We rent moulding equipment to injection moulders, and our units change press and setter every few weeks.
We need a five-axis servo sprue picker for presses of 160 to 320 t that takes out both the moulding and its runner.

1. Quantity is 400 a year. It is a middle-priced product: it must outlast many hirers, but it competes on rent.
2. In one visit it takes a moulding, 8 kg with its tool, and pulls a sprue of up to 1 kg from the second opening of a three-plate mould.
3. Both pick-ups need at least 850 mm of vertical travel and 460 mm along the mould's opening. The set-down place is up to 1,350 mm to the side.
4. It is in and out of the open mould within 2 s, and a full cycle takes 7 s at most.
5. It turns the moulding 90 degrees, from upright to face down and back, with the 8 kg centred up to 40 mm in front of the tool's mounting face.
6. It bolts on top of the fixed platen, to six M16 threads: two rows 80 mm apart, three to a row at 100 mm. Our tools have six M6 screws: two rows 54 mm apart, three to a row at 15 mm.
7. It weighs at most 280 kg and goes on by crane. With everything raised, nothing stands more than 1,550 mm above the platen.
8. Supply is 220 V single-phase, 2.91 kW, and air at 0.5 to 0.6 MPa.
9. It connects to the press by EUROMAP 67, and to the cell's fence. If power fails no arm may drop; if air fails the turned tool may not swing.
10. Setters will run single axes into their ends at full speed. That must do no damage.
11. Worn parts are changed on site with hand tools.
12. The maker is a general machine builder with cutting, machining, fabrication and assembly, and the usual suppliers of castings, mouldings, profiles, coatings, electronics and motion parts.

## Design

**What has to move, and how fast**

I estimate 38 kg for the product arm with its slide and payload, 28 kg for the runner arm, and 121 kg for everything that travels sideways.

An 850 mm plunge at 2.48 m/s and 10 m/s² takes 0.85/2.48 + 2.48/10 = 0.59 s. Down and up take 1.2 s. Two crosswise moves of 100 mm at 8 m/s² add 0.45 s and gripping about 0.2 s, so the mould is clear after some 1.8 s. Traversing 1,350 mm at 1.4 m/s and 5 m/s² takes 1.24 s each way. With a short set-down stroke the cycle comes to about 5 s.

The structure's worst case is both arms at the outer end of the crosswise frame, with the carriage at the far end of its beam.

**Two arms under a low roof**

One arm with both grippers would be lighter, but the moulding and the sprue lie in different mould openings. So there are two arms, each with its own crosswise and lift axis, on one shared traverse.

A single-piece arm is the simplest lift. Its guides end about 750 mm above the platen, so with 850 mm of stroke it would stand 1,600 mm high when raised. Two telescopic stages of 475 mm give 950 mm of travel and reach 1,384 mm.

The arms could hang beside one crosswise beam, but their weight would twist it. I hang them between two 40 x 80 extrusions, with rails 240 mm apart and the arm 13 mm off the middle.

**Holding an overhang on one foot**

The arms put (38 x 0.90 + 28 x 0.69) x 9.81 = 525 N m of torsion into the traverse beam. An open channel of 8 mm steel would be over a hundred times softer in torsion than a closed tube. The 160 x 90 x 8 tube has a torsion constant of about 10.6 million mm⁴. Over the 342 mm from the pedestal's nose to the middle of the carriage's guide blocks in their far position it twists 0.21 mrad, or 0.19 mm at the outer arm.

Two size 25 rails stand 110 mm apart on the tube. The arms' overhang presses the two front guide blocks with about 5.1 kN together, against a dynamic rating of 24 kN each.

The pedestal is a box of 8 mm sides and 6 mm webs on a 16 mm foot. Its gusset runs out to 1,296 mm, under most of the beam. The carriage plate is 25 mm aluminium. Each extrusion stands on it on two dowels, the front one in a reamed hole and the rear one in a lengthwise slot, so that errors in dowel spacing cannot jam it.

**One motor for two stages**

A motor for each stage would put a servo on the moving arm. Instead, one 750 W servo on the slide with a 1:9 reducer drives a 28-tooth pulley on a belt clamped to the middle stage. A second, endless belt runs round two pulleys on that stage. The slide grips one run and the lower stage the other, so the lower stage moves twice as far.

Holding takes (8.6 + 2 x 14.1) x 9.81 = 361 N at the first belt, and the drive gives 570 N continuously. Accelerating the tool upward at 10 m/s² takes about 690 N of its 1,700 N peak. The motor's 4 N m brake holds 4 x 9/0.0357 = 1.0 kN.

Each stage runs on one size 20 rail and two blocks. The middle stage's two blocks have the worst of it, with the arm right down and 8 kg at the tool 1.45 m below them. A crosswise start at 8 m/s² then puts 8 x 8 x 1.45 = 93 N m on them, and the stages' own mass adds some 70 N m. That is about 2 kN a block at 80 mm spacing. Size 20 has no rating specified yet.

**Sideways and crosswise drives**

The traverse has a 750 W servo, a 1:9 reducer and a 32-tooth pulley on a fixed open belt: 500 N continuous and 1,500 N peak, where 121 kg at 5 m/s² needs 605 N.

Crosswise, two belts would need two lanes and two sets of anchors. One 20 x 20 rack serves both slides. Each has a 400 W servo, a 1:9 reducer and a 28-tooth pinion of module 2. That gives 390 N continuous and 1,150 N peak, against 304 N for 38 kg at 8 m/s².

**Turning the moulding, gripping the sprue**

The turn has only two end positions, so air does it. A 32 mm cylinder gives 402 N at 0.5 MPa. On a 27.8 mm lever that is 11.2 N m with the tool upright. The brief's load, 61 mm from the pivot, needs 4.8 N m to hold and 9.6 N m to lift at 1 g. One stop pin sets both angles. Check valves hold the wrist without air.

The sprue jaw has two steel fingers on a 20 mm cylinder. Each presses with 66 x 14/46 = 20 N, and ribs across its flutes bite into the sprue.

**When a setter hits the end**

Every servo axis ends on elastomer buffers struck end on. The traverse carries 0.5 x 121 x 1.4² = 119 J and its rotor up to 8 J, and a drive that pushes on at its peak adds 1,500 N x 23 mm = 35 J. That is 162 J, against a 185 J buffer 50 mm long; at 35 mm it would take only 130 J of 151 J. A product slide carries 18 J and its rotor up to 3 J, and its drive adds 1,150 N x 16 mm = 18 J. That is some 40 J, against 48 J in a buffer of 25 x 36 mm; one of 20 x 18 mm would take only 20 J of 30 J. The added length comes out of travel to spare. A lift brings about 50 J, its rotor up to 8 J, its drive 1,700 N x 12 mm = 20 J and, going down, its weight 4 J: some 82 J, against 92 J in two buffers if they share evenly. The traverse stops are C45 steel; the arms' end plates are 15 mm thick.

**Making four hundred a year**

- Pedestal and beam are laser-cut sheet and sawn tube, welded. The rail pads are milled after welding, so distortion does not reach the rails.
- Crosswise beams and arm stages are 6063 extrusions. Slots and hollows come with the section, and so do the middle stages' rail shoulders; the crosswise rails' seats are milled. Each product uses six lengths.
- Most plates, blocks and clamps are milled 6061. Guide shoulders are cut with their seats.
- Pulleys, idlers and their sleeves are turned. Rack, pinions and fingers are C45.
- Drive covers, beam caps and box lid are moulded in ABS with 3 mm walls; the hoods and caps have 1 degree of draft. Trays and long arm covers are bent sheet.

Servos, reducers, guides, belts, cylinders, valves, chains and controller are bought.

**Cables and the stop circuit**

A cabinet on the floor would send ten motor and encoder cables through the traverse chain. I put the control box on the carriage. Then only mains, four signal cables, one sensor lead and one air line make that journey. Two crosswise chains and one upright chain on each arm do the rest. The tool's tubes run down inside the hollow lower stage.

The stop buttons, press gate and fence act on a two-channel safety relay, which drops both contactors and the brakes' supply. The press socket is EUROMAP 67.

**Building and servicing it**

The weldment gets its rails first. The traverse belt is laced on the bench while its wheels lie open, and then the carriage runs on. Each arm is built complete but for its pinion, run onto the crosswise rails from the open end, and closed in by a tie plate and cap.

The open belts are wear parts: to keep the drives small, their 40 mm idlers bend them backward tightly. Makers usually ask for larger ones with 8M steel cords, so they must confirm a life, or the idlers must grow. The brake holds an arm only through such a belt, so for belt changes and for work beneath it each stage is locked at the top of its stroke by a loose hardened pin from the kit. An 8 mm pin goes through the hood and the upright into the middle stage. A 5 mm pin goes through the lower stage and stands over the middle stage's bottom plate. For a belt change the hood comes off before the pins go in. A new traverse belt is drawn through, tied to the old one's end. Tension screws stand at one end of each open belt.

**Check against the brief**

1. 400 a year, middle price: processes suit it; not costed. Life over many hirers isn't shown: guides, belts and welds must be reckoned for hours the buyer has yet to name.
2. Payload: 8 kg met by calculation. The jaw's hold on a 1 kg sprue is to be tested, as 20 N a finger relies on the ribs biting. Lifting it at 10 m/s² takes 20 N, half of what both fingers press; if the ribs slip, the jaw needs a larger cylinder.
3. Travel: met, with 950, 484 and 1,470 mm. The slides share rails, so one must sometimes make way for the other.
4. Times: about 1.8 s and 5 s calculated; to be tested. Belt tension is only 550 N, so hard starts may slacken one run. The lifts' 690 N can, so the tension must rise, or the starts be softened and the times reckoned anew.
5. Turning: met by calculation, as holding takes 4.8 of 11.2 N m. The 9.6 N m at 1 g leaves little for friction, so the speed of the turn is to be tested.
6. Platen and tool patterns: met. The farthest two platen bolts lie over 200 mm inside the pedestal's rear window, which is a slow reach at every change of press.
7. Height: met, 1,384 mm. Mass: 246 kg estimated, to be weighed. A crane needs a third sling leg round the crosswise frame, besides the gusset's two holes. That leg can roll the unbraked carriage and tip the load, so carriage and slides are locked first, with parts from the kit. A spare traverse stop, turned round and screwed to the beam, holds the carriage against the buffer at the pedestal's end. A steel strap ties the tapped edge of each slide to slot nuts in the crosswise frame.
8. Supply: rated at 220 V and 2.91 kW. The motors add up to 3.05 kW but do not all pull at once; to be tested. Air: met at 0.5 MPa.
9. Press and fence: met by design. Power failure: each brake holds 1.0 kN against 361 N, but through the lift belt, so this point isn't met until that belt is proven on its idlers. Without air the wrist holds, but suction cups let go. The ejectors need a ventable air tank behind a check valve, to hold the moulding until the controller has set it down; that time is to be tested, and room for the tank to be found.
10. Overruns: the buffers take the energy at the traverse and crosswise stops, with 162 of 185 J and 40 of 48 J; the lifts are to be tested. Freedom from damage isn't shown: the traverse buffer brakes at a mean 1.4²/(2 x 0.023) = 43 m/s², some 11 kN on each middle-stage block with the arm right down. Blocks, wrist and stop screws must be checked at peak force, and strengthened if they fail. Between the slides the buffer alone is too small: one slide at full speed brings up to 30 J to the other, and two head on up to 38 J before their drives push, against 20 J. The controller and a gap switch must prevent that.
11. Service with hand tools: to be tested. Each lead to the relay board's 17 plugs is marked with its plug's name.

Placing accuracy is also unproven: the pinion teeth are cut 0.15 mm thin, the belts stretch, and the bending of crosswise frame and pedestal has still to be worked out.

The model that follows has no air tank yet. That holds up its release, as the tank protects people. The lock pins, the spare stop and the straps are loose parts of the kit: the model has their holes and threads, not the parts.

design.py (build123d, millimetres) builds the pieces and their assembly, and ends with product, the parts list, where each made piece names the folder of its shop programs. Its other words: bodies: what moves as one, the first standing still; joins: how the copies of a body hold; joints: a tree, each at 0 in the pose drawn; stops: copies that meet at the end of a range; loops: pins that close a linkage; couples: gears, screws, belts and cables; cables: drawn only; order: each copy with the way it comes from, and how far; show: about six seconds of the product at work; stands: false if it is held, hung or bolted down; mounted: what a wall, door or bench holds; edge: stands at a table's edge; yearly: how many are made in a year; spec: the ratings, loads, sizes and flows of such a product; drives: what moves each axis; tools: tool points with their payload. Part 1 of 5:

FILE: design.py
"""Five-axis servo take-out robot with two telescopic arms, for injection moulding machines of 160 to 320 t."""

import math
from dataclasses import dataclass, replace
from functools import cache

from build123d import *


UP, DOWN, RIGHT, LEFT, BACK, FRONT = (0, 0, 1), (0, 0, -1), (1, 0, 0), (-1, 0, 0), (0, 1, 0), (0, -1, 0)
BOTH = (-1, 1)
CUT = Mode.SUBTRACT

TRAVERSE_RANGE = (-5, 1465)
PRODUCT_RANGE, RUNNER_RANGE = (-182, 302), (-322, 162)
STAGE_RANGE = (-20, 455)  # each of an arm's two stages: 950 at the tool
OVERRUN = 2  # from the ends of the traverse and the lifts to their buffers
FLIP = 90
PAYLOAD, RUNNER_PAYLOAD = 8, 1
# At the joint, from 2.39 and 1.27 N m at 3000 rpm through 1:9
TRAVERSE_RATING, CROSS_RATING = {"rated": 500, "peak": 1500, "speed": 1400}, {"rated": 390, "peak": 1150, "speed": 980}
LIFT_RATING = {"rated": 570, "peak": 1700, "speed": 1240, "brake": True}
# From air at 0.5 and 0.6 MPa: the wrist as it holds the tool upright (5.3 N m with the tool hanging down, where its weight has no lever),
# and each finger as it shuts. The wrist lifts 8 kg at 1 g if their centre is within 50 of the tool plate, and holds them still within 120.
WRIST_RATING, JAW_RATING = {"rated": 11.2, "peak": 13.4, "speed": 250}, {"rated": 0.9, "peak": 1.1, "speed": 300}

# ---------------------------------------------------------------- standard parts
PITCH = {3: 0.5, 4: 0.7, 5: 0.8, 6: 1.0, 8: 1.25}
CLEAR = {3: 3.4, 4: 4.5, 5: 5.5, 6: 6.6, 8: 9.0}
SINK_D = {4: 8, 5: 10, 6: 11, 8: 15}
CAP_HEAD = {3: (5.5, 2.5), 4: (7, 3), 5: (8.5, 4), 6: (10, 5), 8: (13, 6)}  # ISO 4762: head, key
WASHER = {"Washer M6": (6.4, 12, 1.6), "Idler washer": (8.4, 20, 2), "Pulley washer": (6.4, 13, 2.5)}  # ISO 7089, and two hardened shaft end washers
WASHER_T = WASHER["Washer M6"][2]
BEARING = {"6002": (15, 32, 9, 20.4), "6900": (10, 22, 6, 13.8)}  # bore, outside, width, top of the inner ring
LEAD_IN, SEAT_PRESS, SLIP, PIN_PRESS = 0.5, 0.01, 0.02, 0.02  # bearing seats are M7 and g6; holes that hold a dowel are reamed under size
NUT_M6_T, LOCK_NUT_T = 5.2, 4
# Low-profile ball guides: rail width and height, block width, length and top, gap under it, hole square, screw
GUIDE = {25: (23, 18, 48, 83, 33, 7, 35, 6), 20: (20, 15.5, 42, 69, 28, 6, 32, 5)}
RAIL_PITCH, RAIL_SINK, BLOCK_THREAD, GREASE_PORT = 60, 9, 8, 5.5
RAIL_HOLE_D = {25: 7, 20: 6}  # as these rails are sold, for M6 and M5
SHOULDER_H, SHOULDER_W = 2, 4  # the reference edges that rails and blocks are pushed against
# Servo flanges: pilot, bolt circle, shaft, shaft length
SERVO = {80: (70, 90, 19, 35), 60: (50, 70, 14, 30)}
TRAVERSE_SERVO_L, LIFT_SERVO_L, CROSS_SERVO_L, SERVO_FLANGE_T = 135, 188, 91, 8
# Planetary reducers 1:9: length, pilot, bolt circle, screw, shaft, shaft length, key width and length, end screw
REDUCER = {80: (100, 60, 70, 6, 20, 40, 6, 25, 6), 60: (71, 40, 52, 5, 14, 35, 5, 22, 5)}
REDUCTION, SHAFT_COLLAR, PILOT_H, PILOT_PLAY, MOUNT_T, MOUNT_SINK = 9, 4, 3, 0.05, 10, 5
HUB_SCREW = {80: (5, 12, 14, 4), 60: (4, 10, 10.5, 3.5)}  # of the input hub: size, length, distance from the axis and from the slit
END_WASHER = {80: 28, 60: 22}
END_WASHER_T = 3
# Elastomer buffers, struck end on: diameter, length, screw, stroke, and the energy that they take in an overrun, J
BUFFERS, BUFFER_SEAT = {"Buffer": (20, 18, 6, 8, 20), "Slide buffer": (25, 36, 6, 16, 48), "Lift buffer": (28, 26, 6, 12, 46),
                        "Traverse buffer": (40, 50, 8, 23, 185)}, 3
SWITCH_L, SWITCH_GAP = 60, 1  # inductive, M8, range 2; its thread sets the gap, and its dog is the head of a screw

# ---------------------------------------------------------------- belts, pulleys and gears
BELT_W, BELT_T, BELT_PITCH, PITCH_LINE = 25, 2.4, 8, 0.686  # HTD 8M; where they lie on a wheel the belts are drawn without their teeth
BELT_PRESS = 0.2  # by which the tensioned belt's back gives under its rollers and clamps
TRAVERSE_TEETH, LIFT_TEETH, GROOVE_W, GROOVE_DEPTH = 32, 28, 5.4, 3.5
BELT_OFFSET, PULLEY_W, PULLEY_HUB_D = 26, 26, 34  # from the reducer's face to the belt's middle
IDLER_D, IDLER_FLANGE_T = 40, 1.5
LOOP_W, LOOP_T, LOOP_PITCH, LOOP_TOOTH, LOOP_PITCH_LINE = 15, 1.5, 5, 2.1, 0.572  # HTD 5M: width, back, pitch, tooth
LOOP_TEETH, STAGE_TEETH, LOOP_GROOVE_D = 306, 26, 3.3
LOOP_R = round(STAGE_TEETH * LOOP_PITCH / math.tau - LOOP_PITCH_LINE, 2)
LOOP_BACK = LOOP_R + LOOP_T - BELT_PRESS  # from the middle of the doubling belt's loop to the faces that back it in its grips
# diameter, width, flange, bearing, from face to face over both bearings, collar of the sleeve, screw
WRAP_IDLER, STAGE_IDLER = (IDLER_D, 29, 46, "6002", 27, 1.5, 8), (2 * LOOP_R, 19, 48, "6900", 19, 2, 6)
SLEEVE_SHORT, SLEEVE_FOOT_D, SLEEVE_STEP = 0.3, 20, 0.5
# Belt clamps: teeth, length, where their screws stand, and the gap at the tension screws. At that gap a whole number of teeth gives 550 N,
# which puts 1100 N on the traverse reducer's shaft and 910 N on each lift's; the screws have a tooth of travel.
TRAVERSE_CLAMP, LIFT_CLAMP = (6, 50, (-16, 16), 8), (8, 64, (-24, 0, 24), 11.5)
CLAMP_W, CLAMP_T, CLAMP_PLATE_T, CLAMP_SCREW_HALF, TENSION_HALF = 40, 18, 6, 16, 8.5
# Beyond the tension screws a push screw bears on the block's heel, and holds the block square against the belt's pull
PUSH_ARM, HEEL_L, HEEL_W, HEEL_H = 11, 10, 20, 6
MODULE, PINION_TEETH, PINION_W, PINION_HUB_D, PINION_L, BACKLASH = 2, 28, 22, 26, 33, 0.15
PINION_R = MODULE * PINION_TEETH / 2
RACK_SIZE, RACK_TEETH, RACK_Y, RACK_HOLE, RACK_SINK = 20, 148, -1010, 7.5, 8
RACK_PITCH = math.pi * MODULE
RACK_HOLES = [28 + 125 * k for k in range(8)]

# ---------------------------------------------------------------- pedestal and traverse beam
FOOT_L, FOOT_W, FOOT_T, FOOT_BOLT_D = 340, 160, 16, 18
FOOT_BOLTS = [(x, j * 40) for x in (70, 170, 270) for j in BOTH]  # M16 into the fixed platen
PEDESTAL_W, PEDESTAL_TOP, SIDE_T, WEB_T, WEB_INSET = 150, 334, 8, 6, 5
HEEL, NAPE, NOSE, CHIN, THROAT, TOE = (2, FOOT_T), (95, PEDESTAL_TOP), (1296, PEDESTAL_TOP), (1284, 277), (358, 80), (338, FOOT_T)
GUSSET_R = 36
SLING_HOLES, SLING_D = [(505, 290), (889, 290)], 36  # the robot is slung here, and by a third leg round the crosswise frame
PLUG_HOLES = [(x, z) for x in (67, 135) for z in (57, 110)]
SPARE_HOLES = [(1068, 280), (1094, 280)]
DECK_X, DECK_W, DECK_T = (88, 1300), 156, 8
TUBE_X, TUBE_W, TUBE_H, TUBE_WALL, TUBE_R = (-120, 1880), 160, 90, 8, 12
TUBE_Z = PEDESTAL_TOP + DECK_T
TUBE_TOP = TUBE_Z + TUBE_H
PAD_X, PAD_W, DATUM_PAD_W, PAD_T = (-25, 1825), 25, 30, 4  # milled flat after welding; on the front one the stock is left as a shoulder
TRAVERSE_RAIL_X, TRAVERSE_RAIL_L, TRAVERSE_RAIL_Y = -15, 1830, 55
TRAVERSE_RAIL_Z = TUBE_TOP + PAD_T
END_STOP_Y, END_STOP_W, END_STOP_WALL, END_STOP_BASE, END_STOP_H, END_STOP_BUFFER_Z = 10, 30, 16, 20, 56, 41
END_STOP_FOOT, END_STOP_SCREWS, END_STOP_SINK, OVER_CAP = (-72, -22), (-62, -34), 8, 5
ZONE_X, ZONE_Y, ZONE_T = (780, 1755), (-13, 7), 6  # marks where the arms are outside the press, and the far limit
ZONE_SCREWS = [(ZONE_X[0] + 15 + 315 * k, 2) for k in range(4)]
CAP_WALL, CAP_PLAY, CAP_DRAFT, CAP_LAP = 3, 1.1, 1, 55
BEAM_CAP_NOSE, BEAM_CAP_SCREWS = 76, [(-20, j * 40) for j in BOTH]
SPAN_Y = -22.5  # the back of the traverse belt
ANCHOR_X, ANCHOR_Y, ANCHOR_W, ANCHOR_WALL, ANCHOR_H, ANCHOR_BASE = (-71, 1884), -18.5, 24, 10, 56, 15
ANCHOR_SCREWS, ANCHOR_FOOT, ANCHOR_SINK = (-53, -73), (-84, -43), 8
TRAY_T, TRAY_R = 2, 2
TRAY_X, TRAY_W, TRAY_Z, TRAY_WALLS, TRAY_SCREW_Z = (300, 1805), 120, 322, (53, 30), 43
TRAY_SCREWS = (400, 800, 1200, 1600)
BRACKET_X, BRACKET_L, BRACKET_T, BRACKET_FRONT, BRACKET_SINK = 1767, 88, 18, -70, 10
BRACKET_SCREWS, BRACKET_HALF = (-35, 35), 25
BEAM_EARTH = (115, 365)  # on the back of the tube
AIR_UNIT_X, AIR_UNIT_SIZE, AIR_UNIT_HALF, AIR_PORTS = 380, 54, 18, (41, -36)

# ---------------------------------------------------------------- cable chains: outer radius, height, width, moving run, fixed run, pitch
TRAVERSE_CHAIN, PRODUCT_CHAIN, RUNNER_CHAIN = (82, 36, 100, 830, 90, 46), (112, 28, 56, 124, 200, 40), (112, 28, 56, 202, 120, 40)
ARM_CHAIN, RUNNER_ARM_CHAIN = (77, 28, 38, 25, 508, 37), (77, 28, 38, 60, 508, 37)
CHAIN_WALL, CHAIN_SCREW_IN, CHAIN_SCREW_HALF = 4, 12, 9
CHAIN_END_T, CHAIN_END_CHEEK, CHAIN_END_PLAY, CHAIN_END_SEAT = 6, 2, 0.5, 1.3
TRAVERSE_BEND_X, TRAVERSE_CHAIN_Y = 1085, 142
PRODUCT_BEND, RUNNER_BEND = (14, -760), (-50, -625)

# ---------------------------------------------------------------- carriage and crosswise frame; heights from the carriage's underside, and on the beams from their own
CARRIAGE_Z = TRAVERSE_RAIL_Z + GUIDE[25][4]
CARRIAGE_T, CARRIAGE_Y, CARRIAGE_LEFT, CARRIAGE_STEP_Y, CARRIAGE_SINK = 25, (-158, 88), 30, -82, 7
CARRIAGE_BLOCKS = [(x, j * TRAVERSE_RAIL_Y) for x in (71.5, 273.5) for j in BOTH]
ARM_BAY, CLAMP_BAY = ((112, 298), -135), (316, (-46, -9))  # room for the runner arm and for the far belt clamp while a buffer gives
GREASER_Y, GREASER_T, GREASER_Z, GREASER_SCREWS = (-96, -48), 8, (-12, 23), [(-84, 13), (-60, 13)]
TRAVERSE_STRIKER, TRAVERSE_STRIKER_SCREWS, TRAVERSE_STRIKER_SINK = (42, 38, 15), (-11, -31), 8
TRAVERSE_PULLEY_X, TRAVERSE_IDLER_HALF = 172.5, 62
TRAVERSE_SWITCH, ZONE_SWITCH = (282, 14), (282, -7)
HANGER_X, HANGER_W, HANGER_Y, HANGER_T, HANGER_SCREWS = 274, 50, (46, 192), 4, [(274, 56), (274, 79)]
FRAME_X, FRAME_Y, FRAME_W, FRAME_H, FRAME_R, FRAME_WALL = (65, 345), (-1091, 309), 40, 80, 4, 12
FRAME_MID, FRAME_TOP = sum(FRAME_X) / 2, CARRIAGE_T + FRAME_H
FRAME_RAILS = (FRAME_X[0] + FRAME_W / 2, FRAME_X[1] - FRAME_W / 2)
FRAME_SLOTS, FRAME_SCREWS, FRAME_SINK = (20, 60), (-140, -100, 23), 10
FRAME_DOWELS, DOWEL_D, DOWEL_L = (-120, 55), 10, 24
DOWEL_SLOT_W, DOWEL_FLOAT = DOWEL_D + 2 * SLIP, 1  # a beam takes its front dowel in a reamed hole, and its rear one in a slot along its length
LEDGE_W, LEDGE_Z = 14, (48, 56)  # carries the rack
TIE_T, TIE_SINK, TIE_SCREWS = 10, 6, (6, 40, 74)
CROSS_RAIL_L, CROSS_RAIL_Y, CROSS_RAIL_Z, SEAT_R = 900, -1000, FRAME_H - SHOULDER_H, 6
SEAT_Y = (CROSS_RAIL_Y - SEAT_R, CROSS_RAIL_Y + CROSS_RAIL_L + SEAT_R)
FAR_SEAT, NEAR_SEAT = (10, 31), (9, 31)  # milled: the far rail lies against the side of its seat, and the near one is set to it
DOG_IN, DOG_H = 5, 2.2
STOP_Y, STOP_W, STOP_H, STOP_SCREW_HALF, STOP_SCREW_IN, STOP_SINK, STOP_BUFFER_Z = (-1004, -99), 36, 39, 10.5, 16, 21, 27.5
TIP_CAP_NOSE, TIP_BAND, TIP_CAP_SCREWS = 56, 1, [(-TIE_T / 2, j * 80) for j in BOTH]
CROSS_TRAY_Y, CROSS_TRAY_W, CROSS_TRAY_WALLS, CROSS_TRAY_SCREWS = (-990, 130), 149, (52, 32), (-940, -680, -420, -180, 80)

# ---------------------------------------------------------------- control box; heights from the top of the frame
BOX_Y, BOX_H, BOX_T, BOX_R, BOX_RETURN, BOX_SKIRT = (-45, 319), 243, 1.5, 16, 45, 16
BOX_SCREWS, BOX_SCREW_Z = (48, 170, 290), 16
GAUGES, GAUGE_CUT, GAUGE_DEPTH, GAUGE_PORT = [(y, z) for y in (8, 93) for z in (137, 194)], 30, 26, 7
LAMP, LAMP_CUT, LAMP_DEPTH, TOGGLE, TOGGLE_DEPTH = (8, 50), 22, 42, (88, 50), 12
RIM_T, RIM_W, LID_SCREW_IN, RIM_EARTH = 4, 22, 12, (79, 160)
LID_H, LID_BAND, LID_INSET, LID_R, LID_EAR = 66, 6, 23, 38, 4
LID_HOLE_D = 4.8  # ISO 273 coarse for M4, as the moulding's shrinkage scatters
CHASSIS_T, CHASSIS_LIP, CHASSIS_Y, CHASSIS_BACK_W = 5, 30, (-15, 300), 244
CHASSIS_SCREWS = [(x, y) for x in FRAME_RAILS for y in (-25, 280)]
FLOOR_HOLE, FLOOR_HOLE_SIZE = (183, 146), (66, 80)
DRIVE_HOLE, DRIVE_HOLE_PLUGS = 41.5, (51.5, 18.5)  # no gap round the traverse drive lets a finger in
FAN, FAN_SIZE, FAN_T, FAN_HALF, FAN_FILTER_T = (250, 90), 80, 25, 35.75, 3
INLET, INLET_SIZE = (70, 150), (130, 30)
# middle on the floor; length, width and height; the axis on which its two ears lie
CONTROLLER = ((205, 250), (200, 110, 160), "X")
SUPPLY = ((92, 58), (30, 129, 97), "Y")
FILTER = ((175, 84), (70, 32, 40), "X")
BREAKER = ((127, 144), (36, 60, 72), "Y")
CONTACTORS = [((x, 144), (44, 60, 84), "Y") for x in (243, 288)]
SAFETY_RELAY = ((322, 150), (22.5, 94, 114), "Y")
EARTH_BAR, EARTH_WAYS, EARTH_PITCH = ((89, 175), (12, 50, 14), "Y"), 6, 8
MANIFOLD = ((258, 32), (56, 112, 50), "Y")
EJECTORS, EJECTOR_SIZE = [(310, 30 + 17 * k) for k in range(4)], (22, 14, 24)
TAG_T, LOCK_WASHER_T, POWER_WIRE = 1, 0.5, 3.5  # mains and earth wires are 2.5 mm2
EAR_L, EAR_T = 12, 3.5
RESISTOR, RESISTOR_SIZE = (250, 175), (76, 40, 20)
BOARD, BOARD_SIZE, BOARD_T, BOARD_HOLE_IN, STANDOFF_L, BOARD_ROW = (FRAME_MID, 200), (216, 66), 1.6, 4.5, 10, 26
BOARD_PLUGS = {**{plug: (x, BOARD_ROW) for plug, x in (("fan", -93), ("supply", -83), ("bus", -43), ("valves", 21), ("vacuum", 45), ("lamp", 59), ("switch", 69.5),
                                                       ("air", 81), ("zone", 92.5))},
               **{plug: (x, -BOARD_ROW) for plug, x in (("product tool", -88), ("runner tool", -72.5), ("product up", -61), ("runner up", -49.5), ("press", -24),
                                                        ("pendant", 21), ("fence", 43), ("safety relay", 80))}}

# ---------------------------------------------------------------- arms
# An arm's frame: x from the tool's axis, y inward from the middle stage's back, z from the top of its slide.
# The runner arm is the product arm mirrored in y.
ARM_X, PRODUCT_Y, RUNNER_Y = 192, -713, -370
SLIDE_T, SLIDE_X, SLIDE_Y, SLIDE_NOSE, SLIDE_SINK = 15, (-148, 156), (-68, 92), (-86, 110, -118), 6
SLIDE_Z = CARRIAGE_Z + CARRIAGE_T + CROSS_RAIL_Z + GUIDE[20][4] + SLIDE_T
SLIDE_BLOCKS = [(x - ARM_X, y) for x in FRAME_RAILS for y in (-30, 57)]
SLIDE_STRIKER_X, SLIDE_STRIKER_Z, SLIDE_STRIKER_T = (-145, -94), (-24, -1), 3
SLIDE_STRIKER_SCREWS = [(x, -SLIDE_T / 2) for x in (-139, -127)]
SLIDE_SWITCH = (FRAME_X[1] - FRAME_W + DOG_IN - ARM_X, 13.5)
GAP_SWITCH, GAP_SWITCH_HALF, GAP_SWITCH_H, GAP_SWITCH_L, GAP_NOTCH = (SLIDE_BLOCKS[2][0], 66), 12, 19, 48, 130
PINION_AT = (FRAME_X[0] + FRAME_W + RACK_SIZE - MODULE + PINION_R - ARM_X, -76)
CRADLE_SIZE, CRADLE_T, CRADLE_SET = (70, 84), 24, 1.5
CRADLE_SCREWS = [(i * 18, j * 34) for i in BOTH for j in BOTH]  # a key reaches them from below, between rack and pinion
UPRIGHT_X, UPRIGHT_T, UPRIGHT_H, UPRIGHT_SCREWS, UPRIGHT_BLOCKS = (-68, 38), 15, 138, (-49, -37, 29), (28, 108)
UPRIGHT_DOWELS, UPRIGHT_DOWEL_D, UPRIGHT_DOWEL_L = (-27, 4), 6, 16
UPRIGHT_Y = (-GUIDE[20][4] - UPRIGHT_T, -GUIDE[20][4])
LIFT_SWITCH = (30, 68)
RIB_X, RIB_T, RIB_L, RIB_H, RIB_FEET, RIB_SCREWS = 2, 12, 65, 125, (-65, -95), (48, 88)
LIFT_BELT_X, LIFT_SPAN_Y, LIFT_AXIS, LIFT_IDLER_HALF = 58, 2, (-64, 46), 38
DRIVE_PLATE_Y, DRIVE_PLATE_H, DRIVE_PLATE_FEET = (-112.4, -4), 96, (-103, -76, -54)
DRIVE_FACE = LIFT_BELT_X + BELT_OFFSET
STAGE_Z, STAGE_W, STAGE_D, STAGE_WEB, STAGE_SIDE = (-153, 637), 74, 38, 12, 14
STAGE_PORTS, STAGE_PORT_SINK = [(i * 30, y) for i in BOTH for y in (7, 31)], 6
# Loose pins lock an arm at the top of its stroke: one of 8 through the upright into the middle stage, and one of 5 through the lower stage, over the bottom end plate
LIFT_LOCK, LIFT_LOCK_D, STAGE_LOCK = (30, 30), 8.2, (-16, STAGE_Z[0] + STAGE_RANGE[0] + 4)
OUTER_RAIL_L, OUTER_RAIL_Z, INNER_RAIL_L, INNER_RAIL_Z = 760, -137, 700, -149
END_T, END_X, END_Y, END_SINK, END_EAR = 15, 80, 78, 5, (-66, -22, 42)
# The middle stage's buffers stand on the ears of its end plates; the lower stage has one on the bottom plate, and one on a post under the top plate.
# That post, and what the buffers strike
LIFT_BUFFER, LOWER_BUFFER, LIFT_BUFFER_L = (-52, -8), (54, 62), BUFFERS["Lift buffer"][1]
LIFT_STOP_X, LIFT_STOP_FRONT, LIFT_STOP_SCREWS, STOP_POST_D = (UPRIGHT_X[0], -39), 5, (-60.5, -46.5), 25
LIFT_STOP_T = STAGE_Z[1] - LIFT_BUFFER_L - STAGE_RANGE[1] - OVERRUN - UPRIGHT_H
STOP_POST_L = -SLIDE_T - (STAGE_Z[0] + LIFT_BUFFER_L - STAGE_RANGE[0] + OVERRUN)
STRIKER, STRIKER_SCREWS, STRIKER_SEAT, STRIKER_Z = (44, 18, 40), (9, 27), 17, STAGE_Z[0] + LIFT_BUFFER_L + STAGE_RANGE[1] + OVERRUN
BUFFER_POST_L = STAGE_Z[1] - LIFT_BUFFER_L - (STRIKER_Z + STRIKER[2] - STAGE_RANGE[0] + OVERRUN)
BUFFER_POST_STUD, TOMMY_D, TOMMY_IN = 30, 7, 40
ARM_COVER_T, ARM_COVER_SCREWS, ARM_COVER_LIP_SCREWS = 1.5, (9, 48), (45, 70)
LOOP_X, LOOP_Y, LOOP_FOOT = -STAGE_W / 2 - STAGE_IDLER[5] - STAGE_IDLER[1] / 2, 31, -119
LOOP_Z = (LOOP_FOOT, LOOP_FOOT + (LOOP_TEETH - STAGE_TEETH) * LOOP_PITCH / 2)
LOOP_SET, HANGER_HEAD, HANGER_CHEEK, HANGER_HALF = 4, (26, 44), 6, 12  # a jack screw draws the upper pulley up its slot to tension the doubling belt
GRIP_X, GRIP_H, GRIP_TEETH, GRIP_PLATE_T, GRIP_SCREW_X, GRIP_HEEL, GRIP_SCREWS = (-65, -39), 64, 12, 8, -60.5, 8.5, (-25, 0, 25)
GRIP_Z, LUG_Z, LUG_T, LUG_HALF, LUG_SINK = 34, 433, 21, 12, 6
LOWER_Y, LOWER_BLOCKS = STAGE_WEB + GUIDE[20][4], (388, 478)
PRODUCT_STAGE, PRODUCT_STAGE_Z, PRODUCT_WALL, PRODUCT_SIDE, PRODUCT_PORT = (50, 40), (-267, 553), 5, 14, 14
RUNNER_STAGE, RUNNER_STAGE_Z, RUNNER_VOID, ADAPTER_T, ADAPTER_L, ADAPTER_W = (40, 20), (-265, 518), (24, 14), 15, 150, 50
TUBE_SLOT, TUBE_SLOT_Z = (20, 60), 75  # the air tubes come out here
CHAIN_Y, ARM_BEND_Z = 65, 631
GUARD_T, GUARD_W, GUARD_D, GUARD_H, GUARD_SCREWS = 1.5, 50, 48, 176, (50, 110)
STAGE_CAP_X, STAGE_CAP_T, STAGE_CAP_SCREWS = (-37, RUNNER_STAGE[0] / 2 - 0.3), 1.5, [(-16, 0), (15.5, 0)]
BAR_T, BAR_W, BAR_Z, BAR_SCREWS = 6, 40, (-42, 120), (-12, -32)
BAR_CHAIN_Z, BAR_SPACER_T = ARM_BEND_Z - ARM_CHAIN[3] + CHAIN_SCREW_IN - PRODUCT_STAGE_Z[1], (PRODUCT_STAGE[0] - RUNNER_STAGE[0]) / 2
POST_T, POST_W, POST_H, POST_FEET = 3, 50, 276, [(-107, -9), (-107, 9)]
POST_BLOCK, POST_BLOCK_H, POST_SIDE_SCREWS = (3, 45), 24, (10, 38)
POST_X = -2 * ARM_CHAIN[0] + ARM_CHAIN[1] / 2  # the web's inner face, against the chain
POST_SCREW_Z = ARM_BEND_Z - ARM_CHAIN[4] + CHAIN_SCREW_IN
OUTRIGGER_T = 5
COVER_X, COVER_Y, COVER_H, COVER_R = (-135, 152), (-50, 36), 176, 20
BULGE_X, BULGE_Y, BULGE_H, BULGE_R = (-111, 108), -116, 143, 14
COVER_WALL, COVER_DRAFT, COVER_SCREW_Z, COVER_EARS, COVER_OPENING = 3, 1, 29, [(-141, 2), (100, 43)], (-76, 86, -24)

# ---------------------------------------------------------------- wrist and jaw; z from the end of the lower stage
WRIST_MOUNT, WRIST_COLLAR, WRIST_BODY, WRIST_TIES = (58, 52, 34), 22, (47, 94), 16.25  # ISO 21287 cylinder, bore 32
WRIST_HEAD_W, WRIST_HEAD_H, WRIST_HEAD_SEAT, CHEEK_T = 42, 24, 14, 6
WRIST_HEAD_Z = -WRIST_MOUNT[2] - WRIST_BODY[1]
CHEEK_SCREWS = [(i * 6.5, WRIST_HEAD_Z - z) for i in BOTH for z in (8, 18)]
PIVOT, CRANK_R, CRANK_ANGLE, LINK_L, LINK_T = (-22, -221), 36.2, -28, 42, 8  # the leverage is 28 with the tool upright
CRANK = (CRANK_R * math.cos(math.radians(CRANK_ANGLE)), CRANK_R * math.sin(math.radians(CRANK_ANGLE)))
CLEVIS_Z = PIVOT[1] + CRANK[1] + math.sqrt(LINK_L ** 2 - (PIVOT[0] + CRANK[0]) ** 2)
LINK_EYE = 8  # each eye has a bronze bush
WRIST_STROKE, KNUCKLE_W, KNUCKLE_FACE, KNUCKLE_BACK = 50, 41.6, 11, 3
KNUCKLE_SLANT, WRIST_STOP_D = ((CRANK[0] + 7, CRANK[1] + 5), (KNUCKLE_BACK, 12)), 6
TOOL_PLATE, TOOL_Z, TOOL_HOLES, TOOL_SCREWS = (70, 46, 10), 18, (27, 15), (11, 8)
JUNCTION_Z, JUNCTION_PITCH, JUNCTION_T, WRIST_SEAT, BUSH_L = -81, 16, 11, 20, 12
REED, REED_SCREW, WRIST_REEDS, JAW_REED = (8, 26, 6), 9, [(8, -48), (8, -96)], (6, -60)
SENSOR_BOX, SENSOR_BOX_AT, SENSOR_BOX_HALF, SENSOR_PITCH = (16, 72, 11), (-8, -81), 31, 14
JAW_SOCKET, JAW_SOCKET_Z, JAW_SOCKET_SCREWS = (60, 44), (-14, 25), (7, 19)
JAW_BODY, JAW_CYLINDER_L, JAW_BODY_L, JAW_TIES, JAW_SLOT = (40, 26), 72, 61, 15, (12.4, 35)
JAW_BODY_Z = JAW_SOCKET_Z[0] - JAW_CYLINDER_L
JAW_PIVOT, JAW_STROKE, FINGER_L, FINGER_T, FINGER_ARM_T = (14, -141), 5, 46, 12, 3.8
SERRATIONS, SERRATION_W, SERRATION_L, SERRATION_DEPTH, FINGER_PAD = (-4.2, -1.4, 1.4, 4.2), 2, 19, 1.6, 0.1 - JAW_PIVOT[0]
JAW_SPARE = [(i * 10.5, z) for i in BOTH for z in (-105, -120)]
JAW_SWING = round(math.degrees(math.atan(JAW_STROKE / JAW_PIVOT[0])) - 0.05, 1)


# ================================================================ features that many pieces share

def about(half):
    return (-half, half)


def square(half, centre=(0, 0)):
    return [(centre[0] + i * half, centre[1] + j * half) for i in BOTH for j in BOTH]


def bolt_circle(d, centre=(0, 0)):
    return square(d / 2 * math.sqrt(0.5), centre)


def rectangle(u, v, r=0):
    return [(u[0], v[0], r), (u[1], v[0], r), (u[1], v[1], r), (u[0], v[1], r)]


def level(points, z):
    return [(x, y, z) for x, y in points]


def step(point, way, length):
    return tuple(Vector(point) + Vector(way) * length)


def block(x, y, z, mode=Mode.ADD):
    with Locations((x[0], y[0], z[0])):
        Box(x[1] - x[0], y[1] - y[0], z[1] - z[0], align=Align.MIN, mode=mode)


def rods(points, way, d, length, mode=Mode.ADD):
    with Locations(*[Plane(p, z_dir=way) for p in points]):
        Cylinder(d / 2, length, align=(Align.CENTER, Align.CENTER, Align.MIN), mode=mode)


def drill(points, way, d, depth):
    rods(points, way, d, depth, CUT)


def tap(points, way, size, depth, blind=False):
    """Tapped holes; a blind one is drilled three pitches deeper."""
    drill(points, way, size, depth)
    if blind:
        drill(points, way, size - PITCH[size], depth + 3 * PITCH[size])


def clear(points, way, size, depth, sink=0):
    """Clearance holes for screws, counterbored by sink."""
    drill(points, way, CLEAR[size], depth)
    if sink:
        drill(points, way, SINK_D[size], sink)


def outline(corners, plane=Plane.XY):
    """A sketch through corners (u, v) or (u, v, radius)."""
    points, marks = [Vector(c[0], c[1]) for c in corners], []
    for k, (corner, p) in enumerate(zip(corners, points)):
        r = corner[2] if len(corner) > 2 else 0
        back, on = (points[k - 1] - p).normalized(), (points[(k + 1) % len(points)] - p).normalized()
        half = math.radians(back.get_angle(on)) / 2
        leg = r / math.tan(half)
        marks.append((p + back * leg, p + (back + on).normalized() * (r / math.sin(half) - r), p + on * leg) if r else (p,))
    with BuildSketch(plane) as sketch:
        with BuildLine():
            for mark, following in zip(marks, marks[1:] + marks[:1]):
                if len(mark) == 3:
                    ThreePointArc(*mark)
                if (mark[-1] - following[0]).length > 1e-6:
                    Line(mark[-1], following[0])
        make_face()
    return sketch.sketch


def prism(axis, corners, span, mode=Mode.ADD):
    """An outline extruded along X (corners in y, z), Y (x, z) or Z (x, y)."""
    plane, way = {"X": (Plane.YZ.offset(span[0]), RIGHT), "Y": (Plane.XZ.offset(-span[0]), BACK), "Z": (Plane.XY.offset(span[0]), UP)}[axis]
    extrude(outline(corners, plane), span[1] - span[0], dir=way, mode=mode)


def turned(profile, mode=Mode.ADD):
    """A profile (radius, z) revolved about Z."""
    revolve(outline(profile, Plane.XZ), Axis.Z, mode=mode)


def offset_path(path, by):
    """The path moved sideways, to its left."""
    points = [Vector(p) for p in path]
    normals = [Vector(0, 0, 1).cross((b - a).normalized()) for a, b in zip(points, points[1:])]
    pairs = zip(normals[:1] + normals, normals + normals[-1:])
    return [tuple(p + (m + n) * (by / (1 + m.dot(n))))[:2] for p, (m, n) in zip(points, pairs)]


def bent(path, t, r):
    """The section of sheet that lies to the left of a path, bent to the inside radius r."""
    other, points = offset_path(path, t), [Vector(p) for p in path]
    left = [None, *((b - a).cross(c - b).Z > 0 for a, b, c in zip(points, points[1:], points[2:])), None]
    radii = [(0, 0) if turn is None else (r + t, r) if turn else (r, r + t) for turn in left]
    return [(*p, q[0]) for p, q in zip(path, radii)] + [(*p, q[1]) for p, q in zip(other, radii)][::-1]


def handed(hand):
    if hand < 0:
        mirror(about=Plane.XZ, mode=Mode.REPLACE)


def rail_holes(length):
    count = math.ceil(length / RAIL_PITCH)
    return [(length - (count - 1) * RAIL_PITCH) / 2 + k * RAIL_PITCH for k in range(count)]


def block_holes(size, centres):
    return [p for centre in centres for p in square(GUIDE[size][6] / 2, centre)]


def pulley_radius(teeth):
    return teeth * BELT_PITCH / math.tau - PITCH_LINE


def reducer_seat(size, face, way, bore):
    """Pilot recess, shaft hole and sunk screws for a reducer that stands on face; way points into the plate."""
    pilot, circle, screw = REDUCER[size][1:4]
    plane = Plane(face, z_dir=way)
    drill([face], way, pilot + PILOT_PLAY, PILOT_H + 0.5)
    drill([face], way, bore, MOUNT_T)
    clear([plane.from_local_coords((*p, MOUNT_T)) for p in bolt_circle(circle)], -Vector(way), screw, MOUNT_T, MOUNT_SINK)


def keyed_bore(size, z):
    """Bore H7 and keyway to DIN 6885 for a reducer's shaft."""
    shaft, _, key = REDUCER[size][4:7]
    r, c = shaft / 2, LEAD_IN
    turned([(0, z[0]), (r + c, z[0]), (r, z[0] + c), (r, z[1] - c), (r + c, z[1]), (0, z[1])], CUT)
    block((0, keyway_top(size)), about(key / 2), z, CUT)


def keyway_top(size):
    return REDUCER[size][4] / 2 + REDUCER[size][6] / 2 - 0.2


TRAVERSE_PULLEY = (TRAVERSE_PULLEY_X, SPAN_Y + pulley_radius(TRAVERSE_TEETH))
TRAVERSE_IDLERS = [(TRAVERSE_PULLEY_X + i * TRAVERSE_IDLER_HALF, SPAN_Y + IDLER_D / 2) for i in BOTH]
TRAVERSE_BELT_Z = CARRIAGE_Z + CARRIAGE_T - BELT_OFFSET
TRAVERSE_DOG = (TRAVERSE_SWITCH[0] + TRAVERSE_RANGE[0], TRAVERSE_SWITCH[1])
CROSS_DOGS = (PRODUCT_Y + SLIDE_SWITCH[1] + PRODUCT_RANGE[0], RUNNER_Y - SLIDE_SWITCH[1] + RUNNER_RANGE[1])  # at each slide's outer end
ANCHOR_HALF = ANCHOR_Y - (SPAN_Y - BELT_T - CLAMP_T / 2)
CARRIAGE_ENDS = (CARRIAGE_LEFT, FRAME_X[1])
END_STOP_X = [edge + end + i * (OVERRUN + BUFFERS["Traverse buffer"][1]) for edge, end, i in zip(CARRIAGE_ENDS, TRAVERSE_RANGE, BOTH)]
LIFT_IDLERS = [(LIFT_SPAN_Y - IDLER_D / 2, LIFT_AXIS[1] + i * LIFT_IDLER_HALF) for i in BOTH]
TENSION_SCREWS = [(LIFT_BELT_X + i * TENSION_HALF, LIFT_SPAN_Y + BELT_T + CLAMP_T / 2) for i in BOTH]
BOX_W, BOX_L, BOX_MID = FRAME_X[1] - FRAME_X[0], BOX_Y[1] - BOX_Y[0], sum(BOX_Y) / 2
BOX_BACK = BOX_Y[1] - BOX_T - CHASSIS_T  # the inner face of the back wall
LID_SCREWS = [(i * (BOX_W / 2 - LID_SCREW_IN), j * (BOX_L / 2 - LID_SCREW_IN)) for i in BOTH for j in BOTH]
BOARD_HOLES = [(i * (BOARD_SIZE[0] / 2 - BOARD_HOLE_IN), j * (BOARD_SIZE[1] / 2 - BOARD_HOLE_IN)) for i in (-1, 0, 1) for j in BOTH]
FLOOR_UNITS = [CONTROLLER, SUPPLY, FILTER, BREAKER, *CONTACTORS, SAFETY_RELAY, EARTH_BAR, MANIFOLD, *((at, EJECTOR_SIZE, "X") for at in EJECTORS)]


def ears(size, axis, at=(0, 0)):
    """Where the two screws of a unit with mounting ears stand."""
    reach = (size[0] if axis == "X" else size[1]) / 2 + EAR_L / 2
    return [(at[0] + i * reach * (axis == "X"), at[1] + i * reach * (axis == "Y")) for i in BOTH]


def chain_screws(chain):
    """The tapped holes of a chain's fixed end link, in the chain's coordinates."""
    return [(CHAIN_SCREW_IN - chain[4], j * CHAIN_SCREW_HALF, -chain[0]) for j in BOTH]


TRAVERSE_CHAIN_SCREWS = [(TRAVERSE_BEND_X + x, TRAVERSE_CHAIN_Y + y) for x, y, _ in chain_screws(TRAVERSE_CHAIN)]
CROSS_CHAIN_SCREWS = [(bend[0] + y, bend[1] - x) for chain, bend in ((PRODUCT_CHAIN, PRODUCT_BEND), (RUNNER_CHAIN, RUNNER_BEND)) for x, y, _ in chain_screws(chain)]
AIR_UNIT_SCREWS = [(AIR_UNIT_X + i * AIR_UNIT_HALF, TRAVERSE_CHAIN_Y) for i in BOTH]
TRAVERSE_SPAN, LIFT_SPAN = (ANCHOR_X[0], ANCHOR_X[1] - TRAVERSE_CLAMP[3]), (STAGE_Z[0] + LIFT_CLAMP[3], STAGE_Z[1])
TRAVERSE_BEND_Z, CROSS_BEND_Z = TRAY_Z + TRAY_T + TRAVERSE_CHAIN[0], CARRIAGE_Z + CARRIAGE_T + TRAY_T + PRODUCT_CHAIN[0]
ARM_BEND_X = POST_X + ARM_CHAIN[0]
OUTRIGGER_X, OUTRIGGER_Z = POST_X - POST_T, CROSS_BEND_Z + PRODUCT_CHAIN[0] + CHAIN_END_T - SLIDE_Z
HANGER_CHAIN_X = TRAVERSE_BEND_X - TRAVERSE_CHAIN[3] + CHAIN_SCREW_IN
PLUG_BOX = ((PLUG_HOLES[0][0] + PLUG_HOLES[3][0]) / 2, PEDESTAL_W / 2, (PLUG_HOLES[0][1] + PLUG_HOLES[3][1]) / 2)
BOARD_AT = (BOARD[0], BOX_BACK + CHASSIS_T - STANDOFF_L, BOARD[1])


# ================================================================ pedestal and traverse beam

def make_foot():
    with BuildPart() as foot:
        prism("Z", rectangle((0, FOOT_L), about(FOOT_W / 2), 2), (0, FOOT_T))
        drill(level(FOOT_BOLTS, FOOT_T), DOWN, FOOT_BOLT_D, FOOT_T)
    return foot.part


def make_pedestal_side():
    with BuildPart() as side:
        prism("Y", [HEEL, TOE, (*THROAT, GUSSET_R), (*CHIN, GUSSET_R), NOSE, NAPE], (0, SIDE_T))
        drill([(x, 0, z) for x, z in SLING_HOLES], BACK, SLING_D, SIDE_T)
        tap([(x, 0, z) for x, z in PLUG_HOLES + SPARE_HOLES], BACK, 4, SIDE_T)
    return side.part


def web_path(corners):
    """A web's outer face: just inside the edge of the sides, and reaching from the foot to the deck."""
    path = [Vector(p) for p in offset_path(corners, WEB_INSET / 2)]
    for end, near, z in ((0, 1, corners[0][1]), (-1, -2, corners[-1][1])):
        along = (path[near] - path[end]).normalized()
        lean = along.X * WEB_T * (1 if end == 0 else -1)
        first = path[end].Y + (min(lean, 0) if along.Y > 0 else max(lean, 0))
        path[end] += along * ((z - first) / along.Y)
    return [(p.X, p.Y) for p in path]


def make_front_web():
    with BuildPart() as web:
        prism("Y", bent(web_path([TOE, THROAT, CHIN, NOSE]), WEB_T, GUSSET_R), about(PEDESTAL_W / 2 - SIDE_T))
    return web.part


def make_rear_web():
    path = web_path([NAPE, HEEL])
    top, bottom = (Vector(x, 0, z) for x, z in path)
    face = Plane(bottom, x_dir=BACK, z_dir=Vector(BACK).cross(top - bottom))
    with BuildPart() as web:
        prism("Y", bent(path, WEB_T, 0), about(PEDESTAL_W / 2 - SIDE_T))
        extrude(outline(rectangle(about(48), (25, 185), 20), face), 2 * WEB_T, both=True, mode=CUT)  # the spanner reaches the foot's bolts here
    return web.part


def make_deck():
    with BuildPart() as deck:
        prism("Z", rectangle(DECK_X, about(DECK_W / 2), 3), (0, DECK_T))
        for k in range(4):  # lightening windows
            prism("Z", rectangle((DECK_X[0] + 50 + 285 * k, DECK_X[0] + 305 + 285 * k), about(45), 20), (0, DECK_T), CUT)
    return deck.part


def pad_holes():
    return [TRAVERSE_RAIL_X + x for x in rail_holes(TRAVERSE_RAIL_L)]


def end_stop_screws():
    return [(face + i * x, END_STOP_Y) for face, i in zip(END_STOP_X, BOTH) for x in END_STOP_SCREWS]


def transport_screws():
    """For a spare traverse stop, turned round, that holds the carriage against its buffer while the robot hangs from a crane."""
    return [(FRAME_X[1] + TRAVERSE_RANGE[0] - OVERRUN + END_STOP_WALL - x, END_STOP_Y) for x in END_STOP_SCREWS]


def beam_cap_screws():
    return [(end + i * x, y) for end, i in zip(TUBE_X, BOTH) for x, y in BEAM_CAP_SCREWS]


def anchor_screws():
    return [(end + i * x, ANCHOR_Y) for end, i in zip(ANCHOR_X, BOTH) for x in ANCHOR_SCREWS]


def make_traverse_tube():
    with BuildPart() as tube:
        prism("X", rectangle(about(TUBE_W / 2), (0, TUBE_H), TUBE_R), TUBE_X)
        prism("X", rectangle(about(TUBE_W / 2 - TUBE_WALL), (TUBE_WALL, TUBE_H - TUBE_WALL), TUBE_R - TUBE_WALL), TUBE_X, CUT)
        tap([(x, j * TRAVERSE_RAIL_Y, TUBE_H) for x in pad_holes() for j in BOTH] + [(*TRAVERSE_DOG, TUBE_H)], DOWN, 6, TUBE_WALL)
        tap(level(anchor_screws() + end_stop_screws() + transport_screws(), TUBE_H), DOWN, 8, TUBE_WALL)
        tap(level(ZONE_SCREWS, TUBE_H), DOWN, 4, TUBE_WALL)
        tap([(BRACKET_X, y, 0) for y in BRACKET_SCREWS], UP, 8, TUBE_WALL)
        tap(level(beam_cap_screws(), 0), UP, 4, TUBE_WALL)
        tap([(x, TUBE_W / 2, TRAY_Z + TRAY_SCREW_Z - TUBE_Z) for x in TRAY_SCREWS], FRONT, 5, TUBE_WALL)
        tap([(BEAM_EARTH[0], TUBE_W / 2, BEAM_EARTH[1] - TUBE_Z)], FRONT, 4, TUBE_WALL)
    return tube.part


def make_rail_pad():
    with BuildPart() as pad:
        block(PAD_X, about(PAD_W / 2), (0, PAD_T))
        tap([(x, 0, PAD_T) for x in pad_holes()], DOWN, 6, PAD_T)
    return pad.part


def make_datum_pad():
    """The front rail's pad; the rail is pushed against its shoulder"""
    inner = DATUM_PAD_W - PAD_W / 2
    with BuildPart() as pad:
        block(PAD_X, (-PAD_W / 2, inner), (0, PAD_T))
        block(PAD_X, (GUIDE[25][0] / 2, inner), (PAD_T, PAD_T + SHOULDER_H))
        tap([(x, 0, PAD_T) for x in pad_holes()], DOWN, 6, PAD_T)
    return pad.part


def make_traverse_stop():
    """x = 0 is the face that carries the buffer, which the carriage plate and its striker meet. The wall stands out over the beam's cap."""
    (toe, heel), wall = END_STOP_FOOT, END_STOP_WALL
    with BuildPart() as stop:
        prism("Y", [(toe, 0), (heel, 0), (heel, OVER_CAP, 4), (wall, OVER_CAP), (wall, END_STOP_H, 4), (0, END_STOP_H, 1), (0, END_STOP_BASE, 4), (toe, END_STOP_BASE, 4)],
              about(END_STOP_W / 2))
        clear([(x, 0, END_STOP_BASE) for x in END_STOP_SCREWS], DOWN, 8, END_STOP_BASE, END_STOP_SINK)
        tap([(0, 0, END_STOP_BUFFER_Z)], RIGHT, 8, wall)
    return stop.part


def make_zone_strip():
    with BuildPart() as strip:
        prism("Z", rectangle(ZONE_X, ZONE_Y, 2), (0, ZONE_T))
        clear(level(ZONE_SCREWS, 0), UP, 4, ZONE_T)
    return strip.part

def cap_body(size, r, nose, rake, edge, wall):
    """A drafted cup along X over a beam's end at x = 0, or with wall the room in it. Its raked end is furthest out at the top."""
    w, h = (s / 2 + CAP_PLAY + CAP_WALL - wall for s in size)
    slope = math.radians(rake)
    tip = nose + edge * (math.tan(math.pi / 4 + slope / 2) - 1) - wall / math.cos(slope)
    with BuildPart() as body:
        extrude(outline(rectangle(about(w), about(h), r - wall), Plane.YZ.offset(-CAP_LAP)), CAP_LAP + nose + 20, taper=CAP_DRAFT)
        split(bisect_by=Plane((tip, 0, size[1] / 2 + CAP_WALL), z_dir=(math.cos(slope), 0, -math.sin(slope))), keep=Keep.BOTTOM)
        fillet(body.faces().filter_by(GeomType.PLANE).sort_by(Axis.X)[-1].edges(), edge - wall)
    return body.part


def end_face(body):
    face = body.faces().filter_by(GeomType.PLANE).sort_by(Axis.X)[-1]
    return Plane(face.center(), x_dir=BACK, z_dir=face.normal_at())


def beam_cap_skin(wall=0):
    return cap_body((TUBE_W, TUBE_H), TUBE_R + CAP_WALL, BEAM_CAP_NOSE, 14, 12, wall)


def beam_cap_outside():
    skin = beam_cap_skin()
    with BuildPart() as cap:
        add(skin)
        for z in ((-18, 14), (20, 23)):  # name panel, and the line over it
            extrude(outline(rectangle(about(48), z, 1.4), end_face(skin)), -0.6, taper=20, mode=CUT)
        for x in (-30, 0, 30):  # three gills over it and three under it
            for z in ((25, 33), (-32, -22)):
                extrude(outline(rectangle((x - 2, x + 2), z), end_face(skin)), -0.6, taper=20, mode=CUT)
    return cap.part


def make_beam_cap(drilled=True):
    top = TUBE_H / 2 + CAP_WALL + 2
    with BuildPart() as cap:
        add(beam_cap_outside())
        add(beam_cap_skin(CAP_WALL), mode=CUT)
        prism("Y", [(-CAP_LAP, top - 34), (-CAP_LAP + 18, top - 24), (-CAP_LAP + 19, top), (-CAP_LAP, top)], about(TUBE_W), CUT)  # stepped seam
        if drilled:
            clear(level(BEAM_CAP_SCREWS, -top), UP, 4, 2 * CAP_WALL + 2)
    return cap.part


def make_belt_anchor():
    """x = 0 is the face toward the belt. The wall stands out over the beam's cap."""
    half = ANCHOR_HALF + PUSH_ARM + 6
    with BuildPart() as anchor:
        block((ANCHOR_FOOT[0], ANCHOR_WALL), about(ANCHOR_W / 2), (0, ANCHOR_BASE))
        block((0, ANCHOR_WALL), about(half), (0, ANCHOR_H))
        block((ANCHOR_FOOT[1], ANCHOR_WALL), about(half), (0, OVER_CAP), CUT)
        fillet([e for e in anchor.edges().filter_by(Axis.Z) if abs(e.center().X) < 0.01 and abs(abs(e.center().Y) - ANCHOR_W / 2) < 0.01], 6)
        clear([(x, 0, ANCHOR_BASE) for x in ANCHOR_SCREWS], DOWN, 8, ANCHOR_BASE, ANCHOR_SINK)
        clear([(ANCHOR_WALL, j * ANCHOR_HALF, TRAVERSE_BELT_Z - TUBE_TOP + i * TENSION_HALF) for i in BOTH for j in BOTH], LEFT, 8, ANCHOR_WALL)
        tap([(ANCHOR_WALL, -ANCHOR_HALF - PUSH_ARM, TRAVERSE_BELT_Z - TUBE_TOP)], LEFT, 6, ANCHOR_WALL)  # for the push screw
    return anchor.part


def clamp_screws(clamp):
    return [(x, j * CLAMP_SCREW_HALF) for x in clamp[2] for j in BOTH]


def make_belt_block(clamp=TRAVERSE_CLAMP):
    """The toothed half of a belt clamp; the belt lies on z = 0, and two screws in the end at +x tension it."""
    teeth, length, *_ = clamp
    with BuildPart() as half:
        prism("Z", rectangle(about(length / 2), about(CLAMP_W / 2), 2), (-CLAMP_T, 0))
        prism("Z", rectangle((length / 2 - HEEL_L, length / 2), about(HEEL_W / 2), 2), (-CLAMP_T - HEEL_H, -CLAMP_T))  # the heel passes over the traverse rail
        for k in range(teeth):
            x = (k - (teeth - 1) / 2) * BELT_PITCH
            prism("Z", rectangle((x - GROOVE_W / 2, x + GROOVE_W / 2), about(BELT_W / 2 + 2), 2.2), (-GROOVE_DEPTH, 0), CUT)
        tap(level(clamp_screws(clamp), 0), DOWN, 4, 11.5, blind=True)
        tap([(length / 2, j * TENSION_HALF, -CLAMP_T / 2) for j in BOTH], LEFT, 8, 23, blind=True)
    return half.part


def make_lift_belt_block():
    return make_belt_block(LIFT_CLAMP)


def make_belt_plate(clamp=TRAVERSE_CLAMP):
    with BuildPart() as plate:
        prism("Z", rectangle(about(clamp[1] / 2), about(CLAMP_W / 2), 2), (0, CLAMP_PLATE_T))
        clear(level(clamp_screws(clamp), 0), UP, 4, CLAMP_PLATE_T)
    return plate.part


def make_lift_belt_plate():
    return make_belt_plate(LIFT_CLAMP)


def tray_bracket_screws():
    return [(BRACKET_X + i * BRACKET_HALF, TUBE_Z - BRACKET_T / 2 + 2) for i in BOTH]


def make_traverse_tray():
    """y = 0 lies against the back of the tube."""
    bracket_screws = [(x, z - TRAY_Z) for x, z in tray_bracket_screws()]
    with BuildPart() as tray:
        prism("X", bent([(0, TRAY_WALLS[0]), (0, 0), (TRAY_W, 0), (TRAY_W, TRAY_WALLS[1])], TRAY_T, TRAY_R), TRAY_X)
        clear([(x, 0, TRAY_SCREW_Z) for x in TRAY_SCREWS] + [(x, 0, z) for x, z in bracket_screws], BACK, 5, TRAY_T)
        drill([(x, TRAY_W, z) for x, z in bracket_screws], FRONT, 10, TRAY_T)  # for the driver
        clear([(x, y - TUBE_W / 2, 0) for x, y in TRAVERSE_CHAIN_SCREWS], UP, 4, TRAY_T)
        clear([(x, y - TUBE_W / 2, 0) for x, y in AIR_UNIT_SCREWS], UP, 5, TRAY_T)
    return tray.part


def make_tray_bracket():
    with BuildPart() as bracket:
        prism("Z", rectangle(about(BRACKET_L / 2), (BRACKET_FRONT, TUBE_W / 2), 2), (-BRACKET_T, 0))
        clear([(0, y, -BRACKET_T) for y in BRACKET_SCREWS], UP, 8, BRACKET_T, BRACKET_SINK)
        tap([(x - BRACKET_X, TUBE_W / 2, z - TUBE_Z) for x, z in tray_bracket_screws()], FRONT, 5, 12, blind=True)
    return bracket.part


# ================================================================ pulleys and gears; z = 0 is the face of the plate or reducer that carries them

def drive_pulley(teeth):
    r, hub, c = pulley_radius(teeth), PULLEY_HUB_D / 2, LEAD_IN
    near, far, end = PULLEY_W / 2 - BELT_OFFSET, -PULLEY_W / 2 - BELT_OFFSET, -REDUCER[80][5] - 1
    with BuildPart() as pulley:
        turned([(0, -SHAFT_COLLAR), (hub - c, -SHAFT_COLLAR), (hub, -SHAFT_COLLAR - c), (hub, near), (r, near), (r, far), (hub, far), (hub, end), (0, end)])
        keyed_bore(80, (end, -SHAFT_COLLAR))
        with BuildSketch(Plane.XY.offset(far)):
            with PolarLocations(r, teeth):
                SlotOverall(2 * GROOVE_DEPTH, GROOVE_W)
        extrude(amount=PULLEY_W, mode=CUT)
    return pulley.part


def make_traverse_pulley():
    return drive_pulley(TRAVERSE_TEETH)


def make_lift_pulley():
    return drive_pulley(LIFT_TEETH)


def idler(kind):
    """A flanged roller with two bearing seats and a shoulder between them."""
    d, width, flange, bearing, over, collar, _ = kind
    _, outside, seat, _ = BEARING[bearing]
    r, b, f, c = d / 2, (outside - SEAT_PRESS) / 2, IDLER_FLANGE_T, LEAD_IN
    outer = [(flange / 2, 0), (flange / 2, f), (r, f), (r, width - f), (flange / 2, width - f), (flange / 2, width)]
    inner = [(b + c, width), (b, width - c), (b, over - seat), (b - 1.5, over - seat), (b - 1.5, seat), (b, seat), (b, c), (b + c, 0)]
    with BuildPart() as roller:
        turned([(radius, z + collar) for radius, z in outer + inner])
    return roller.part


def ring_face(bearing):
    """The diameter of what bears on an inner ring alone."""
    return math.floor(BEARING[bearing][3] - 0.5)


def sleeve(kind):
    """The idler's axle, a slip fit in the bearings. It ends short of them, so that its screw clamps both inner rings and their spacer on the collar."""
    *_, bearing, over, collar, screw = kind
    hole, r, face, top, c = screw / 2 + 0.2, (BEARING[bearing][0] - SLIP) / 2, ring_face(bearing) / 2, collar + over - SLEEVE_SHORT, 0.3
    with BuildPart() as axle:
        turned([(hole, 0), (SLEEVE_FOOT_D / 2, 0), (SLEEVE_FOOT_D / 2, collar - SLEEVE_STEP), (face, collar - SLEEVE_STEP), (face, collar), (r, collar), (r, top - c),
                (r - c, top), (hole, top)])
    return axle.part


def spacer(kind):
    """Between the inner rings, as long as the roller's shoulder."""
    *_, bearing, over, _, _ = kind
    bore, _, width, _ = BEARING[bearing]
    return ring(bore + 0.5, ring_face(bearing), over - 2 * width)


def make_wrap_idler():
    return idler(WRAP_IDLER)


def make_wrap_sleeve():
    return sleeve(WRAP_IDLER)


def make_wrap_spacer():
    return spacer(WRAP_IDLER)


def stage_grooves():
    r = LOOP_R - LOOP_TOOTH + LOOP_GROOVE_D / 2
    return [(r * math.cos(math.tau * k / STAGE_TEETH), r * math.sin(math.tau * k / STAGE_TEETH)) for k in range(STAGE_TEETH)]


def make_stage_pulley():
    """Toothed for the doubling belt. Its round grooves are drilled before the rim is turned, and run on through both flanges."""
    with BuildPart() as pulley:
        add(idler(STAGE_IDLER))
        drill(level(stage_grooves(), STAGE_IDLER[5]), UP, LOOP_GROOVE_D, STAGE_IDLER[1])
    return pulley.part


def make_stage_sleeve():
    return sleeve(STAGE_IDLER)


def make_stage_spacer():
    return spacer(STAGE_IDLER)


def make_pinion():
    pressure = math.radians(20)
    base, root, tip = PINION_R * math.cos(pressure), PINION_R - 1.25 * MODULE, PINION_R + MODULE
    involute = lambda r: math.tan(a := math.acos(min(base / r, 1))) - a
    half = lambda r: (RACK_PITCH / 2 - BACKLASH) / (2 * PINION_R) + involute(PINION_R) - involute(r)
    polar = lambda r, angle: (r * math.cos(angle), r * math.sin(angle))
    flank, turn = [root, base, (base + PINION_R) / 2, PINION_R, PINION_R + MODULE / 2, tip], math.tau / PINION_TEETH
    end = -SHAFT_COLLAR - PINION_L
    with BuildPart() as pinion:
        with BuildSketch(Plane.XY.offset(end)):
            with BuildLine():
                for k in range(PINION_TEETH):
                    rising, falling = ([polar(r, k * turn + i * half(r)) for r in flank] for i in BOTH)
                    Spline(rising)
                    ThreePointArc(rising[-1], polar(tip, k * turn), falling[-1])
                    Spline(falling)
                    ThreePointArc(falling[0], polar(root, (k + 0.5) * turn), polar(root, (k + 1) * turn - half(root)))
            make_face()
        extrude(amount=PINION_W)
        rods([(0, 0, end)], UP, PINION_HUB_D, PINION_L)
        keyed_bore(60, (end, -SHAFT_COLLAR))
    return pinion.part
